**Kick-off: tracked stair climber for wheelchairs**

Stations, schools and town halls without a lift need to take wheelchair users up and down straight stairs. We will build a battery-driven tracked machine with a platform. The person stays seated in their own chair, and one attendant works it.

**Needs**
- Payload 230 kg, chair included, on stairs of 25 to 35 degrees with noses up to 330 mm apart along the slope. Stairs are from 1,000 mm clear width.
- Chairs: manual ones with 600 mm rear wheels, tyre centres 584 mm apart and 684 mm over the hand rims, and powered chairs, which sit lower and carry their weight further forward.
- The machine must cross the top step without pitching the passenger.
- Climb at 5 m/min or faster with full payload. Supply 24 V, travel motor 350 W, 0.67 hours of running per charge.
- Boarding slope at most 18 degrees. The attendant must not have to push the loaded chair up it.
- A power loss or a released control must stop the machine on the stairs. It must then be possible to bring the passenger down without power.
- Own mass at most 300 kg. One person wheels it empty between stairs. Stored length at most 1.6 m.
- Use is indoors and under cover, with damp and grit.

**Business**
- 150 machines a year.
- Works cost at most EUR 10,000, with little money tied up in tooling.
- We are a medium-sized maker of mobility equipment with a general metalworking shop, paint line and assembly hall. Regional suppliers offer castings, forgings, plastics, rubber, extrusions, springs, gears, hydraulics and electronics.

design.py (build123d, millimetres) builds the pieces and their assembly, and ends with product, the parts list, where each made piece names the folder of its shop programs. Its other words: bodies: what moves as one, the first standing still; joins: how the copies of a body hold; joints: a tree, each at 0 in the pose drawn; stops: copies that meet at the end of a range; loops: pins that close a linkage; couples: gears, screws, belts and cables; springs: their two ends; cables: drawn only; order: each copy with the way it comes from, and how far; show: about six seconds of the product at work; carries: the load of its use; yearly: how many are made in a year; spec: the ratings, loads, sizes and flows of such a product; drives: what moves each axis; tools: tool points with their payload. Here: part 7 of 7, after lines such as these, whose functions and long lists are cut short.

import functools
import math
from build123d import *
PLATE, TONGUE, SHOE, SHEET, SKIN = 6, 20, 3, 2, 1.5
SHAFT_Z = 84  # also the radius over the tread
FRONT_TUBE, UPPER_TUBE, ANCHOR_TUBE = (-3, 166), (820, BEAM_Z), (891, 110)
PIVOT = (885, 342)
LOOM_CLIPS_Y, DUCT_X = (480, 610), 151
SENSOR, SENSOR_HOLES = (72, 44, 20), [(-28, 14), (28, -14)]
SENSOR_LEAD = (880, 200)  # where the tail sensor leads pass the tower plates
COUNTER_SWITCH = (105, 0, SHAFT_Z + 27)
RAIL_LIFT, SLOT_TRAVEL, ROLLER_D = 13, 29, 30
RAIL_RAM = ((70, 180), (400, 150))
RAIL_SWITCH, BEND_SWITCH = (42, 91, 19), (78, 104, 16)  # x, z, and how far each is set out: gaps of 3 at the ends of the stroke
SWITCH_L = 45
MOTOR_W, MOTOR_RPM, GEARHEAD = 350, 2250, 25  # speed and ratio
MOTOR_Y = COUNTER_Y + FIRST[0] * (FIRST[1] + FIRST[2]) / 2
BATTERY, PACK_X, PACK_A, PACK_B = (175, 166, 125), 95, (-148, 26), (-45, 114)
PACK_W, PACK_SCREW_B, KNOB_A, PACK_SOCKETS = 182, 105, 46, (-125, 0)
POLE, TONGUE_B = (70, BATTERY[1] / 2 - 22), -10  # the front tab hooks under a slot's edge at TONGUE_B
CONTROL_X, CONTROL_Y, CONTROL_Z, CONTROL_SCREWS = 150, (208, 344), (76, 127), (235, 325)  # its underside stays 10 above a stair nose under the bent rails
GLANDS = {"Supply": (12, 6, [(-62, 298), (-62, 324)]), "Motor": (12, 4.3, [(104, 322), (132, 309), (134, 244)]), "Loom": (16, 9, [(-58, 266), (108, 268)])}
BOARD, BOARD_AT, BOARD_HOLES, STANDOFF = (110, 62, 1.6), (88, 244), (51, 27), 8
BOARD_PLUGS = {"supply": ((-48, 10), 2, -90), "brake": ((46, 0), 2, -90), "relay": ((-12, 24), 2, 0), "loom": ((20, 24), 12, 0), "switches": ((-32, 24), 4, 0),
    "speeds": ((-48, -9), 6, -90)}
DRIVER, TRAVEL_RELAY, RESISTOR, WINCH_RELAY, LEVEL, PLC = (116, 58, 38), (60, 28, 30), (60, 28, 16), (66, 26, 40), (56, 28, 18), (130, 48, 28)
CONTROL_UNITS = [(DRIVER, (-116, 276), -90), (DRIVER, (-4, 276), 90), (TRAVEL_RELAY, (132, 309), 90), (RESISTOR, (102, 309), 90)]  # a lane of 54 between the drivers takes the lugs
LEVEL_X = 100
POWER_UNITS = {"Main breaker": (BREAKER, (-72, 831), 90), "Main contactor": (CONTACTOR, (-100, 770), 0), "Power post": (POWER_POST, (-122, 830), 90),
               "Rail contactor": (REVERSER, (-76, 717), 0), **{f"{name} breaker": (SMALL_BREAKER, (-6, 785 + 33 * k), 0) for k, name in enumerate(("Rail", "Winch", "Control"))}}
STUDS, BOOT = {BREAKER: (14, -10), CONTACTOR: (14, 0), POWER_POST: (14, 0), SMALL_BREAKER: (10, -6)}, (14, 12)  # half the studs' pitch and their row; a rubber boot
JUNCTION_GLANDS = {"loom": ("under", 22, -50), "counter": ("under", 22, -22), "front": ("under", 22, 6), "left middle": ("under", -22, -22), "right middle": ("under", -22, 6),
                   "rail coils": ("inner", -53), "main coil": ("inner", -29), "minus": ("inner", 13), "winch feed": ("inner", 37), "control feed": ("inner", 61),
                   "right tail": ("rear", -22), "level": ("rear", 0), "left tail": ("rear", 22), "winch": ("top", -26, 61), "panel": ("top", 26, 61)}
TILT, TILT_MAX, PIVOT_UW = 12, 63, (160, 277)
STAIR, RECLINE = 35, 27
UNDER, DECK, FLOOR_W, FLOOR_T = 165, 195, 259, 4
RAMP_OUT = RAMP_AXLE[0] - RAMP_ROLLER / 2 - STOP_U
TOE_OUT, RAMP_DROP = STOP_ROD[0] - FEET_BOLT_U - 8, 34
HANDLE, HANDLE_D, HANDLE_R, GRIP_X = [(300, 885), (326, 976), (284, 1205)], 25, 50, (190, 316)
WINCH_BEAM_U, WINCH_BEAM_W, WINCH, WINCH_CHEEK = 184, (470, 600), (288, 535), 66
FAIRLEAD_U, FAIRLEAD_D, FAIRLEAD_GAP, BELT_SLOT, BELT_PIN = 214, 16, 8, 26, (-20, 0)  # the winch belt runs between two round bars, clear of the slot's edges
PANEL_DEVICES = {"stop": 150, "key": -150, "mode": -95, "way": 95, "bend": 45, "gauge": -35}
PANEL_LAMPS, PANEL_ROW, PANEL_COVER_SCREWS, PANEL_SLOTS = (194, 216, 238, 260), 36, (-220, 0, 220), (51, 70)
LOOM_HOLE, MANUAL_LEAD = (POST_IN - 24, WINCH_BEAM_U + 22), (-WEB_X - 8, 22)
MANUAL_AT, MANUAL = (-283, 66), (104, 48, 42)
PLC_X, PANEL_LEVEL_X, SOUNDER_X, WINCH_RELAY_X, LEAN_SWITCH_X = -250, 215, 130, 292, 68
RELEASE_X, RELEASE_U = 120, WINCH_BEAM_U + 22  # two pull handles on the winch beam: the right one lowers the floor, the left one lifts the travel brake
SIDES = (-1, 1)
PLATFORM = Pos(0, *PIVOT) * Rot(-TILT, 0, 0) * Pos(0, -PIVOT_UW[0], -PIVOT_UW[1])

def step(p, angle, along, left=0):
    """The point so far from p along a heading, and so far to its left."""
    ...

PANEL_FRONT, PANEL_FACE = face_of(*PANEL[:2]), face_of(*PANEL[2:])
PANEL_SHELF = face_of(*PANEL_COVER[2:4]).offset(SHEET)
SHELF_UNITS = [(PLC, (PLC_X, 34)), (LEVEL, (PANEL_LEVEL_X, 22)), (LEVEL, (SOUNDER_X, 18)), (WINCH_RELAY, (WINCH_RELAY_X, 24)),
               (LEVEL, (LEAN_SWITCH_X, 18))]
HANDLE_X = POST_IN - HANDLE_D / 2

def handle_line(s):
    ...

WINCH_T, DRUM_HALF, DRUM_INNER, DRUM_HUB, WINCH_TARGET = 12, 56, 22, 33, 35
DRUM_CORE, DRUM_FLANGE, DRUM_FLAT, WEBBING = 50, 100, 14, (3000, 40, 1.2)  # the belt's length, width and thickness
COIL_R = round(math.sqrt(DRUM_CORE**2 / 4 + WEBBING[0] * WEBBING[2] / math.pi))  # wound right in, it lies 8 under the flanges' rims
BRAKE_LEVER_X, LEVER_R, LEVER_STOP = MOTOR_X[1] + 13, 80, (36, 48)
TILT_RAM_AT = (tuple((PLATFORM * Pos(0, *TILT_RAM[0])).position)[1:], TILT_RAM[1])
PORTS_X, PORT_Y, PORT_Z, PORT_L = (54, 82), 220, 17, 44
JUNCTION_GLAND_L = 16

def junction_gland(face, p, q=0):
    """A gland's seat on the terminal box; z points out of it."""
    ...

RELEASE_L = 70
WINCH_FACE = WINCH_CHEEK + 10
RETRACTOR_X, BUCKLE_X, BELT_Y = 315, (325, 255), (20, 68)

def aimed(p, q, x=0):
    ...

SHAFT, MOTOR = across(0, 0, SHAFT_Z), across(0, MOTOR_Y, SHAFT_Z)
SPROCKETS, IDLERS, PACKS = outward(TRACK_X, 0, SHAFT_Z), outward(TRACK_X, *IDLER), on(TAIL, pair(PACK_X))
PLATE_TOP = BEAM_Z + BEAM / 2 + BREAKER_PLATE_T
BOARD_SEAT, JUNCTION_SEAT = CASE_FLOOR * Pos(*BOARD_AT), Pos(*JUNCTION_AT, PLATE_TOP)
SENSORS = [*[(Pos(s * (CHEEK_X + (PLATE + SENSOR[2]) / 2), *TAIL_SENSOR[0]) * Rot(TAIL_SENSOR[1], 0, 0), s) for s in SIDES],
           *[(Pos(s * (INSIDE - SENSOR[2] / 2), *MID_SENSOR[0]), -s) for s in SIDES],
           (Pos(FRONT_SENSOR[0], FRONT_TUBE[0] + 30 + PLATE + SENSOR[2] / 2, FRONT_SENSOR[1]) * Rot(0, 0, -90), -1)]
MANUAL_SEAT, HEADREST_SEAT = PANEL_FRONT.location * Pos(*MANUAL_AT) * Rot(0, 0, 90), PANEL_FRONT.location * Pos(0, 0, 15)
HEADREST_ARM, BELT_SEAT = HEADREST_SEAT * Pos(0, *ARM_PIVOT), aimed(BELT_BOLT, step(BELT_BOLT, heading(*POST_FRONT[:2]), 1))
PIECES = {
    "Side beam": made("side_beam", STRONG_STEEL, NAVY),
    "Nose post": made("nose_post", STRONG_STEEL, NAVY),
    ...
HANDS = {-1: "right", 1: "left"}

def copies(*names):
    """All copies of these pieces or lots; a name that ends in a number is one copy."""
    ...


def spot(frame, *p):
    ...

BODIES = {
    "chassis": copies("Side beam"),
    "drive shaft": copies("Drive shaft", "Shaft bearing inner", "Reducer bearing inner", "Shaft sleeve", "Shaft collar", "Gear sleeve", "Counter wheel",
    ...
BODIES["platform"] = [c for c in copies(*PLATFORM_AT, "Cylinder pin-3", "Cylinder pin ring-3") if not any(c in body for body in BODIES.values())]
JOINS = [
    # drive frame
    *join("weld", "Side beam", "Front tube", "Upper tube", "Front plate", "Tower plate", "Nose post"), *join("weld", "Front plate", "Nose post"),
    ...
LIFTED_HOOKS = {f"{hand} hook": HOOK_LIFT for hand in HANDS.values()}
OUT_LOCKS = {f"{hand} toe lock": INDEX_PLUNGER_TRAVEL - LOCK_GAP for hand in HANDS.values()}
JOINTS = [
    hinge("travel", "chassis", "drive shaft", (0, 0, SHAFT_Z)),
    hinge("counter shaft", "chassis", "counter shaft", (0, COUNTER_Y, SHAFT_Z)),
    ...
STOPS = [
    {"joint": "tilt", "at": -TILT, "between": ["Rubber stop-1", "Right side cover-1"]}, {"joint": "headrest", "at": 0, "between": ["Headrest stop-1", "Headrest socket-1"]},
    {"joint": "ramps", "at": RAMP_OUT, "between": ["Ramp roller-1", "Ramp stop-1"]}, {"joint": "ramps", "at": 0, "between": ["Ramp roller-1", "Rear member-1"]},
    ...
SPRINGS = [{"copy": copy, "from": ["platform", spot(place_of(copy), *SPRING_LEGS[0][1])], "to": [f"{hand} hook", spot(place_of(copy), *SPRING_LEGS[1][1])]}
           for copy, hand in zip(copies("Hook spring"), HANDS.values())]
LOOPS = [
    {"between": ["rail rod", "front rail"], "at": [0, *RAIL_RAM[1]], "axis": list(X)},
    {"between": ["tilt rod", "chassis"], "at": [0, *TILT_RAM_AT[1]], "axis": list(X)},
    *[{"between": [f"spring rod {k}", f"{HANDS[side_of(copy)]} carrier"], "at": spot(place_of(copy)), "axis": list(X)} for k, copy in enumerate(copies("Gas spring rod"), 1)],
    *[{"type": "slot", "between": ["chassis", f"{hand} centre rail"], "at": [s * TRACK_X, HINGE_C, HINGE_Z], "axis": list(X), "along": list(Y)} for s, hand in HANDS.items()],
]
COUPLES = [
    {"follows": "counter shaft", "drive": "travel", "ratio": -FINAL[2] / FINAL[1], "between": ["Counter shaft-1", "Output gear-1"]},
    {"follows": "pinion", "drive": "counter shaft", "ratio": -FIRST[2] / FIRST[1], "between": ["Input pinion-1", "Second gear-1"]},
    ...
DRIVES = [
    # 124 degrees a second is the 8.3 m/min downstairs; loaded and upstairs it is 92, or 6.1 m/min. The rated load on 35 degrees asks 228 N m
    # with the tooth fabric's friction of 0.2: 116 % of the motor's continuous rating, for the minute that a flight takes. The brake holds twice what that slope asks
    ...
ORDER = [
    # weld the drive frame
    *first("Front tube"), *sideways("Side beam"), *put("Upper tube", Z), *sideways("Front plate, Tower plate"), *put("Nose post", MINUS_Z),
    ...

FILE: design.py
def cable(d, *corners, r=None, finish="black rubber"):
    """A cable along corners (body, x, y, z), bent at four diameters where there is room."""
    points, through = [Vector(c[1:]) for c in corners], []
    runs = [b - a for a, b in zip(points, points[1:])]
    for k, (body, *_) in enumerate(corners):
        near = runs[max(k - 1, 0):k + 1]
        reach = min((r or 4 * d) * math.tan(math.radians(near[0].get_angle(near[1])) / 2),
            *[0.49 * run.length * (1 + (run is runs[0] or run is runs[-1])) for run in near]) if near[1:] else 0
        for sign, run in zip(SIDES, near):
            through.append([body, [round(v, 1) for v in points[k] + run.normalized() * sign * reach], [round(v, 3) for v in run.normalized()]])
    return {"d": d, "finish": finish, "through": through}


def below(*points, frame=Pos(), body="chassis"):
    return [(body, *spot(frame, *p)) for p in points]


def above(*points, frame=Pos()):
    return below(*points, frame=PLATFORM * frame, body="platform")


def core(d, pole, *points):
    """A single core on the chassis; where it ends on a stud, it stops at the boot."""
    ends = [Vector(p) for p in points]
    for k, toward in ((0, 1), (-1, -2)):
        if points[k] in BOOTS.values():
            run = Vector(points[toward]) - ends[k]
            ends[k] += run / max(2 * math.hypot(run.X, run.Y) / BOOT[0], 2 * abs(run.Z) / BOOT[1])
    return cable(d, *below(*map(tuple, ends)), finish=POLES[pole])


def board_plug(name, rise, half=0):
    """From a terminal block of the driver board, or from one half of it, straight up."""
    middle, _, angle = BOARD_PLUGS[name]
    return below(*[(*step(middle, angle, 3.5 * half), z) for z in (STANDOFF + BOARD[2] + 7, rise - CONTROL_Z[0] - SHEET)], frame=BOARD_SEAT)


def from_box(name, out):
    """From a gland of the terminal box, so far straight out."""
    return below((0, 0, JUNCTION_GLAND_L), (0, 0, JUNCTION_GLAND_L + out), frame=JUNCTION_SEAT * junction_gland(*JUNCTION_GLANDS[name]))


def from_pack(s, pole, out=21):
    return [spot(PACKS[s > 0], pole * 3.1, PACK_SOCKETS[0], PLUG_TOP + b) for b in (0, out)]


def duct(s, z, rear, x=DUCT_X):
    """Through the clips on a side beam."""
    return [(s * x, y, z) for y in (420, rear)]


def under_floor(k):
    """From the tilt cylinder back between the middle bearers; k is one of three lanes."""
    return [*below((68 + 14 * k, 125, 45), frame=aimed(*TILT_RAM_AT), body="tilt barrel"),
            *above((6 + 14 * k, -240, 175), *[(11 * k, u, w) for u, w in ((-205, 225), (-70, 225), (-10, 182), (110, 182))])]


def from_port(k):
    return below(*[(PORTS_X[k > 0], y, PORT_Z) for y in (PORT_Y - PORT_L, 145)], frame=aimed(*TILT_RAM_AT), body="tilt barrel") + under_floor(k)

def up_the_wall(s, x):
    """From behind the back wall into a release handle."""
    return above((s * x, 180, 372), (s * (x + RELEASE_X) / 2, 190, 412), (s * RELEASE_X, RELEASE_U, 445), (s * RELEASE_X, RELEASE_U, WINCH_BEAM_W[1] - RELEASE_L))


def up_the_post(s, x, behind=0, aside=0):
    """From the tilt axis behind the back wall, through the winch beam and the post, into the panel box."""
    hole = (s * LOOM_HOLE[0], LOOM_HOLE[1] + aside)
    return above((s * 150, PIVOT_UW[0] + behind, PIVOT_UW[1]), (s * 150, 170 + aside, 350), (s * 230, 180 + aside, 366), (*hole, 410), (*hole, 632),
                 (s * x, 262, 676), (s * x, 284, 778))


def to_controller(k, *start, r=None):
    """A lead in the panel box: along the box, then down on one of the controller's terminals."""
    x = PLC_X + 48 - 6 * k
    return cable(3, *start, ("platform", x, *start[-1][2:]), *above((x, 30, PLC[2]), frame=PANEL_SHELF.location), r=r)


MOTOR_TOP, LEDGE_Z = SHAFT_Z + 43, CONTROL_Z[0] + SHEET + DRIVER[2] - 6
LANE_X = [p[0] - s * DRIVER[1] / 2 for s, (_, p, _) in zip(SIDES, CONTROL_UNITS)]  # the terminal faces of the tilt and the travel controller
BOOTS = {(name, s): (*step(p, angle, s * STUDS[size][0], STUDS[size][1]), PLATE_TOP + size[2] + BOOT[1] / 2)
         for name, (size, p, angle) in POWER_UNITS.items() if size in STUDS for s in SIDES}
PLUS, MINUS, SERIES, LIVE = BOOTS["Main breaker", 1], BOOTS["Power post", -1], BOOTS["Power post", 1], BOOTS["Main contactor", -1]
(MINUS_IN, PLUS_IN), (MOTOR_MINUS, MOTOR_PLUS, BRAKE_OUT), (TILT_OUT, LOOM_OUT) = (places for *_, places in GLANDS.values())
PLUG_TOP, SOCKET_B, FUSE_B = PACK_B[1] + SKIN + 30, PACK_B[1] - 9.5, PACK_B[0] + SKIN + BATTERY[2] + 9.5
POLES = {-1: "black rubber", 1: "red rubber"}
# outside diameters of thin-wall vehicle cable, by mm2: single cores, and two cores in one sheath
SINGLE, TWIN, BOWDEN = {10: 6, 6: 4.3, 2.5: 3}, {4: 9, 2.5: 7.5, 1.5: 6, 0.75: 5}, 5
# Supply: two 12 V 24 Ah packs, each with an 80 A fuse on its plus pole, in series at the power post, give 24 V (10 mm2, 70 A). Minus returns by that post.
#   24 V switched: main breaker, 60 A -> main contactor (10 mm2) -> speed controller 2 -> travel relay -> travel motor (18 A, 36 A peak; 6 mm2; limited in current and heat);
#     speed controller 2 -> speed controller 1 (6 mm2) -> tilt cylinder (16 A, 30 A peak; 4 mm2);
#     main contactor (6 mm2) -> rail breaker, 25 A -> rail contactor -> rail cylinder (11 A, 25 A peak; 2.5 mm2);
#     and -> winch breaker, 10 A -> terminal box -> winch contactor with its 6 A breaker -> winch motor and its brake (1.5 mm2).
#   24 V control: control breaker, 5 A -> terminal box -> key switch -> controller, sensors, lamps, gauge, sounder, by the signal and panel looms.
#   24 V coils, 0.3 A each: controller -> emergency stop -> lean switch -> main contactor; controller -> rail contactor.
#     The stop and the lean switch so cut all four drives, whatever the controller does.
#   24 V brake, 0.93 A: switched 24 V at speed controller 2 -> driver board -> that controller's ready contact -> relay K1 -> travel brake and travel relay's coil -> Q1.
#     K1's coil is wired through the emergency stop, the belt switch and the run switches (or the manual box's travel buttons); the controller works Q1, and reads both back.
#     So a tripped breaker, a drive fault or a released grip closes the brake by itself. With the belt open the tracks are held, and tilt and winch work for boarding.
#     When it drops, the travel relay lays the motor on the creep resistor: a second brake, which alone holds the rated load on 35 degrees to 3 m/min.
# Inputs of the controller: five stair sensors, chassis level sensor and shaft counter (terminal box); two rail switches and four points of the brake circuit (driver board);
#   floor level sensor, pressure sensor, winch counter, belt switch, run switches, selectors, bend button and manual box (panel box). Its two speed outputs pass the driver board.
# Rescue: if a sensor or the automatic run fails on a flight, the manual box drives tracks and floor. With no power at all, the left release handle lifts the brake and the machine
#   creeps down on the resistor; the right one lets the floor down as the chassis levels out. The packs are changed on the level only, with the floor lowered.
CABLES = [
    # power
    *[lead for pack in PACKS for t, colour in POLES.items() for lead in (
        cable(SINGLE[10], *below((t * POLE[0], -9, FUSE_B), (t * POLE[0], PACK_SOCKETS[0], SOCKET_B), (t * 11, PACK_SOCKETS[0], SOCKET_B), frame=pack), finish=colour),
        cable(SINGLE[6], *below((t * (POLE[0] - 9), 0, FUSE_B), (t * 50, 0, FUSE_B), (t * 25, 0, SOCKET_B), (t * 11, 0, SOCKET_B), frame=pack), finish=colour))],
    *[core(SINGLE[10], pole, *from_pack(-1, pole, out), (*stud[:2], 262), stud) for pole, out, stud in ((1, 16, SERIES), (-1, 34, MINUS))],
    core(SINGLE[10], 1, *from_pack(1, 1), (98, 820, 290), (88, 820, 246), (48, 822, 246), (20, 836, 233), (-30, 836, 233), PLUS),
    core(SINGLE[10], -1, *from_pack(1, -1), (91, 826.5, 290), (84, 826.5, 253), (48, 828.5, 253), (20, 842.5, 233), (-25, 842.5, 233), (-48, 858, 233), (-98, 860, 233), SERIES),
    core(SINGLE[10], 1, BOOTS["Main breaker", -1], BOOTS["Main contactor", 1]),
    core(SINGLE[6], 1, LIVE, (-108, 795, 232), (-80, 795, 214), (-50, 796, 214), BOOTS["Winch breaker", -1]),
    core(SINGLE[6], 1, BOOTS["Winch breaker", -1], BOOTS["Rail breaker", -1]),
    core(SINGLE[2.5], 1, BOOTS["Rail breaker", 1], (0, 764, 222), (-54, 764, 222), (-54, 747, 222)),
    core(SINGLE[2.5], -1, MINUS, (-136, 796, 219), (-136, 738, 208), (-107, 738, 208)),
    core(SINGLE[2.5], 1, PLUS, BOOTS["Control breaker", -1]),
    *[core(SINGLE[2.5], 1, BOOTS[f"{name} breaker", 1], *[p[1:] for p in from_box(f"{name.lower()} feed", 12)[::-1]]) for name in ("Winch", "Control")],
    core(SINGLE[2.5], -1, MINUS, (-104, 802, 222), (-92, 802, 241), (10, 802, 232), *[p[1:] for p in from_box("minus", 14)[::-1]]),
    core(SINGLE[10], 1, LIVE, (-149, 762, 228), (-151, 735, 167.5), *duct(-1, 167.5, 700)[::-1], (PLUS_IN[0] - 40, PLUS_IN[1] + 20, 178), (*PLUS_IN, 178), (*PLUS_IN, 102),
         (LANE_X[1], PLUS_IN[1] - 6, 102)),
    core(SINGLE[10], -1, MINUS, (-149, 810, 218), (-149, 772, 190), (-151, 750, 161), *duct(-1, 161, 720)[::-1], (-120, 335, 168), (MINUS_IN[0] - 30, MINUS_IN[1] + 8, 176),
         (*MINUS_IN, 176), (*MINUS_IN, 102), (LANE_X[1], MINUS_IN[1], 102)),
    *[core(SINGLE[6], pole, *[(x, y, 88) for x in LANE_X]) for pole, y in ((-1, 298), (1, 316))],
    core(SINGLE[6], 1, (LANE_X[1] + 4, 280, LEDGE_Z), (LANE_X[1] + 4, 280, 125), (50, 294, 125), (90, 298, 103), (118, 298, 103)),
    core(SINGLE[6], -1, (LANE_X[1] + 4, 288, LEDGE_Z), (LANE_X[1] + 4, 288, 125), (50, 304, 125), (98, 314, 115), (98, 318, 94)),
    core(SINGLE[6], 1, (118, 306, 104), (102, 304, 108), (100, 304, 94)),
    core(SINGLE[6], 1, (*MOTOR_PLUS, 108), (*MOTOR_PLUS, 171), (124, 275, 171), (124, MOTOR_Y, 171), (124, MOTOR_Y, MOTOR_TOP)),
    core(SINGLE[6], -1, (*MOTOR_MINUS, 94), (*MOTOR_MINUS, 171), (119, 285, 171), (119, MOTOR_Y, 171), (119, MOTOR_Y, MOTOR_TOP)),
    cable(TWIN[2.5], *below((-107, 706, 218), (-146, 700, 218), *duct(-1, 183.6, 660, 152)[::-1], (-140, 330, 196), (-118, 170, 200)),
          *below((-112, 50, 0), (-66, 50, 0), frame=aimed(*RAIL_RAM), body="rail barrel")),
    cable(TWIN[4], *below((LANE_X[0], TILT_OUT[1], 94), (*TILT_OUT, 94), (*TILT_OUT, 190), (-120, 300, 186), *duct(-1, 175.2, 690), (-151, 728, 212), (-166, 770, 216),
                          (-160, 845, 240), (-140, 845, 285), (-140, *PIVOT)),
          *above((0, *PIVOT_UW)), *under_floor(0)[::-1], *below((68, 125, 4), frame=aimed(*TILT_RAM_AT), body="tilt barrel")),
    cable(TWIN[1.5], *from_box("winch", 40), *below((62, *PIVOT)), *up_the_post(1, 358, aside=-3), *above((348, 20, 30), (WINCH_RELAY_X + 22, 20, 30), frame=PANEL_SHELF.location)),
    cable(TWIN[1.5], *above((WINCH_RELAY_X + 22, 24, 20), (343, 24, 20), frame=PANEL_SHELF.location),
        *above((343, 289, 780), (343, 262, 672), (300, 250, 625), (240, WINCH[0], 610), (240, WINCH[0], WINCH[1] + 32))),
    # control case
    cable(TWIN[0.75], *board_plug("supply", 125), *below((LANE_X[1] + 4, 254, 125), (LANE_X[1] + 4, 254, LEDGE_Z))),
    cable(4.3, *board_plug("brake", 169), *below((134, 205, 169), (162, 188, 135), (162, *step((MOTOR_Y, SHAFT_Z), 45, 43.5)))),
    cable(3, *board_plug("relay", 116), *below((92, 284, 110), (126, 278, 100), (126, 290, 100))),
    *[cable(3, *board_plug("speeds", 123, s), *below((x, 238 - 4 * s, 123), (x, 238 - 4 * s, LEDGE_Z))) for s, x in zip(SIDES, (LANE_X[1] + 4, LANE_X[0] - 4))],
    *[cable(3, *below((x, CONTROL_Y[1] - SHEET - SWITCH_L + reach, z), (x, 298, z)), *board_plug("switches", 116, s)[::-1]) for s, (x, z, reach) in zip(SIDES, (RAIL_SWITCH, BEND_SWITCH))],
    cable(9, *board_plug("loom", 190), *below((112, 335, 186), *duct(1, 162, 660), (126, 690, 150)), *from_box("loom", 32)[::-1]),
    # coils and chassis sensors
    cable(4, *from_box("rail coils", 12), *below((26, 765, 206), (-30, 765, 206), (-30, 725, 216), (-45, 725, 216))),
    cable(3, *from_box("main coil", 6), *below((30, 763, 214), (-56, 763, 214), (-73, 766, 214))),
    *[cable(4, *below((0, SENSOR[0] / 2, 0), (0, SENSOR[0] / 2 + 16, 0), frame=SENSORS[k][0]), *below((s * 312, *SENSOR_LEAD), (s * 170, *SENSOR_LEAD)),
            *from_box(f"{hand} tail", 16)[::-1]) for k, (s, hand) in enumerate(HANDS.items())],
    *[cable(4, *below((s * 187.5, 771, 122), (s * 187.5, 788, 122), (s * 140, 788, 140)), *from_box(f"{hand} middle", 36)[::-1]) for s, hand in HANDS.items()],
    cable(4, *below((111, 43, 126), (140, 45, 130), (DUCT_X, 115, 176), (DUCT_X, 745, 176), (146, 778, 160)), *from_box("front", 22)[::-1]),
    cable(4, *below((73.5, *COUNTER_SWITCH[1:]), (25, *COUNTER_SWITCH[1:]), (25, 62, 120), (135, 66, 160), (DUCT_X, 95, 181), (DUCT_X, 700, 181), (140, 712, 181), (138, 745, 160)),
          *from_box("counter", 22)[::-1]),
    cable(4, *below((LEVEL_X, UPPER_TUBE[0] + LEVEL[1] / 2, 145), (LEVEL_X, 858, 145), (LEVEL_X, 888, 175)), *from_box("level", 16)[::-1]),
    # Bowden cables of the brake's hand release, with its bare wire, and of the lowering valve
    cable(1.5, *below(*[(-LEVER_R, y, BRAKE_LEVER_X) for y in (6, LEVER_STOP[0])], frame=MOTOR), finish="stainless steel"),
    cable(BOWDEN, *below(*[(-LEVER_R, LEVER_STOP[1] + y, BRAKE_LEVER_X) for y in (0, 40)], frame=MOTOR),
          *below((DUCT_X, 280, 170), (DUCT_X, 650, 170), (143, 672, 170), (147, 696, 205), (147, 840, 232), (142, 846, 300), (136, 868, 362)), *up_the_wall(1, 130)),
    cable(BOWDEN, *from_port(-1), *above((-24, 186, 240)), *up_the_wall(-1, 50)),
    # the panel loom twists along the tilt axis
    cable(10, *from_box("panel", 36), *below((124, 900, 336), (80, 900, 336)), *up_the_post(-1, 354, 14), *above((-350, 24, 16), (PLC_X - 54, 24, 16), frame=PANEL_SHELF.location)),
    to_controller(9, *from_port(1), *above((24, 186, 240)), *up_the_post(1, 350, 26, 4), *above((350, 296, 795), (350, 300, 822), (337, 298, 845), (337, 298, 895), (320, 324, 895))),
    cable(3, *above((LEAN_SWITCH_X, 18, LEVEL[2]), (LEAN_SWITCH_X, 18, 34), frame=PANEL_SHELF.location),
          *above(*[(PANEL_DEVICES["stop"] - x, PANEL_ROW, z) for x, z in ((28, -54), (28, -36), (14, -36))], frame=PANEL_FACE.location)),
    *[to_controller(k, *above((x, PANEL_ROW, -45), (x, PANEL_ROW - 2 * k, -62), frame=PANEL_FACE.location)) for k, x in enumerate(PANEL_DEVICES.values())],
    *[to_controller(6, *above((x, PANEL_ROW, -22), (x, PANEL_ROW, -58), frame=PANEL_FACE.location)) for x in PANEL_LAMPS],
    *[to_controller(7 + k, *above((x, y, size[2]), (x, y, 44), frame=PANEL_SHELF.location)) for k, (size, (x, y)) in enumerate(SHELF_UNITS[1:3])],
    cable(3, *above((WINCH_RELAY_X - 22, 24, 26), (PLC_X + 54, 24, 22), frame=PANEL_SHELF.location)),
    cable(5, *above((-24, 0, MANUAL[2] + 26), (-24, 0, MANUAL[2] + 52), frame=MANUAL_SEAT),
        *above((-330, 5, 70), (*MANUAL_LEAD, 35), (*MANUAL_LEAD, -20), frame=PANEL_FRONT.location),
          *above((PLC_X - 30, 34, 50), (PLC_X - 30, 34, PLC[2]), frame=PANEL_SHELF.location)),
    *[to_controller(10 + k, *above((s * (GRIP_X[0] + 26), *HANDLE[-1]), *handle_line(s)[2:0:-1], (s * HANDLE_X, 294, 864), (s * 340, 294, 864), (s * 332, 294, 904)),
        r=HANDLE_R) for k, s in enumerate(SIDES)],
    to_controller(12, *above((-BUCKLE_X[0], BELT_Y[0], -6), (-345, BELT_Y[0], -6), (-345, BELT_Y[1] + 30, -10), frame=BELT_SEAT), *above((-342, 290, 835), (-338, 298, 898))),
    to_controller(13, *above((-WINCH_FACE - 27, WINCH[0] + WINCH_TARGET, WINCH[1]), (-150, WINCH[0] + WINCH_TARGET, WINCH[1]), (-300, 235, 630), (-344, 238, 660),
        (-344, 276, 745), (-344, 298, 830), (-338, 304, 900))),
    # the winch belt's free end, from its coil between the fairlead bars to the hook, is 40 wide
    cable(WEBBING[2], *above((0, *step(WINCH, 120, COIL_R)), (0, FAIRLEAD_U + 3, WINCH[1] + 2), (0, WINCH_BEAM_U - 7, WINCH[1])), finish="black fabric"),
]

# For boarding the braked tracks stay on the floor, and the ramps' feet, their toes and the flap all lie on it.
BOARDING = {"tilt": -7.7, "ramp drop": 19.9, "toe flap": 42, "right lever": -122, "left lever": -122}

product = {
    "name": "Tracked platform stair climber for wheelchairs",
    "yearly": 150,
    "pieces": PIECES, "bodies": BODIES, "joins": JOINS, "joints": JOINTS, "stops": STOPS, "loops": LOOPS, "couples": COUPLES, "drives": DRIVES, "springs": SPRINGS,
    "cables": CABLES, "order": ORDER,
    "tools": [{"on": "Floor-1", "at": spot(PLATFORM, 0, -250, FLOOR_W), "payload_kg": 230}],
    "carries": [{"on": copies("Grip tape"), "newtons": 2260}],
    "show": [
        {"move": {"tilt": BOARDING["tilt"], **LIFTED_HOOKS}, "seconds": 0.6},
        {"move": {"ramps": RAMP_OUT, "toe": TOE_OUT}, "seconds": 0.9},
        {"move": {**OUT_LOCKS, **{joint: BOARDING[joint] for joint in ("toe flap", "right lever", "left lever")}}, "seconds": 0.3},
        {"move": {"ramp drop": BOARDING["ramp drop"], "winch": 360}, "seconds": 0.6},
        {"move": {"ramp drop": 0}, "seconds": 0.3},
        {"move": dict.fromkeys([*OUT_LOCKS, "toe flap", "right lever", "left lever"], 0), "seconds": 0.2},
        {"move": {"ramps": 0, "toe": 0}, "seconds": 0.7},
        {"move": {"tilt": 0, "right hook": 0, "left hook": 0}, "seconds": 0.4},
        {"move": {"travel": -360, "tilt": STAIR + RECLINE - TILT, "rail bend": RAIL_LIFT}, "seconds": 1.6},
        {"move": {"travel": -540, "tilt": 0, "rail bend": 0}, "seconds": 1},
    ],
    "spec": {"grams": 250000, "size": [816, None, None], "volts": 24, "watts": MOTOR_W, "run_hours": 0.67},  # without the chair; the width is over the guards
}
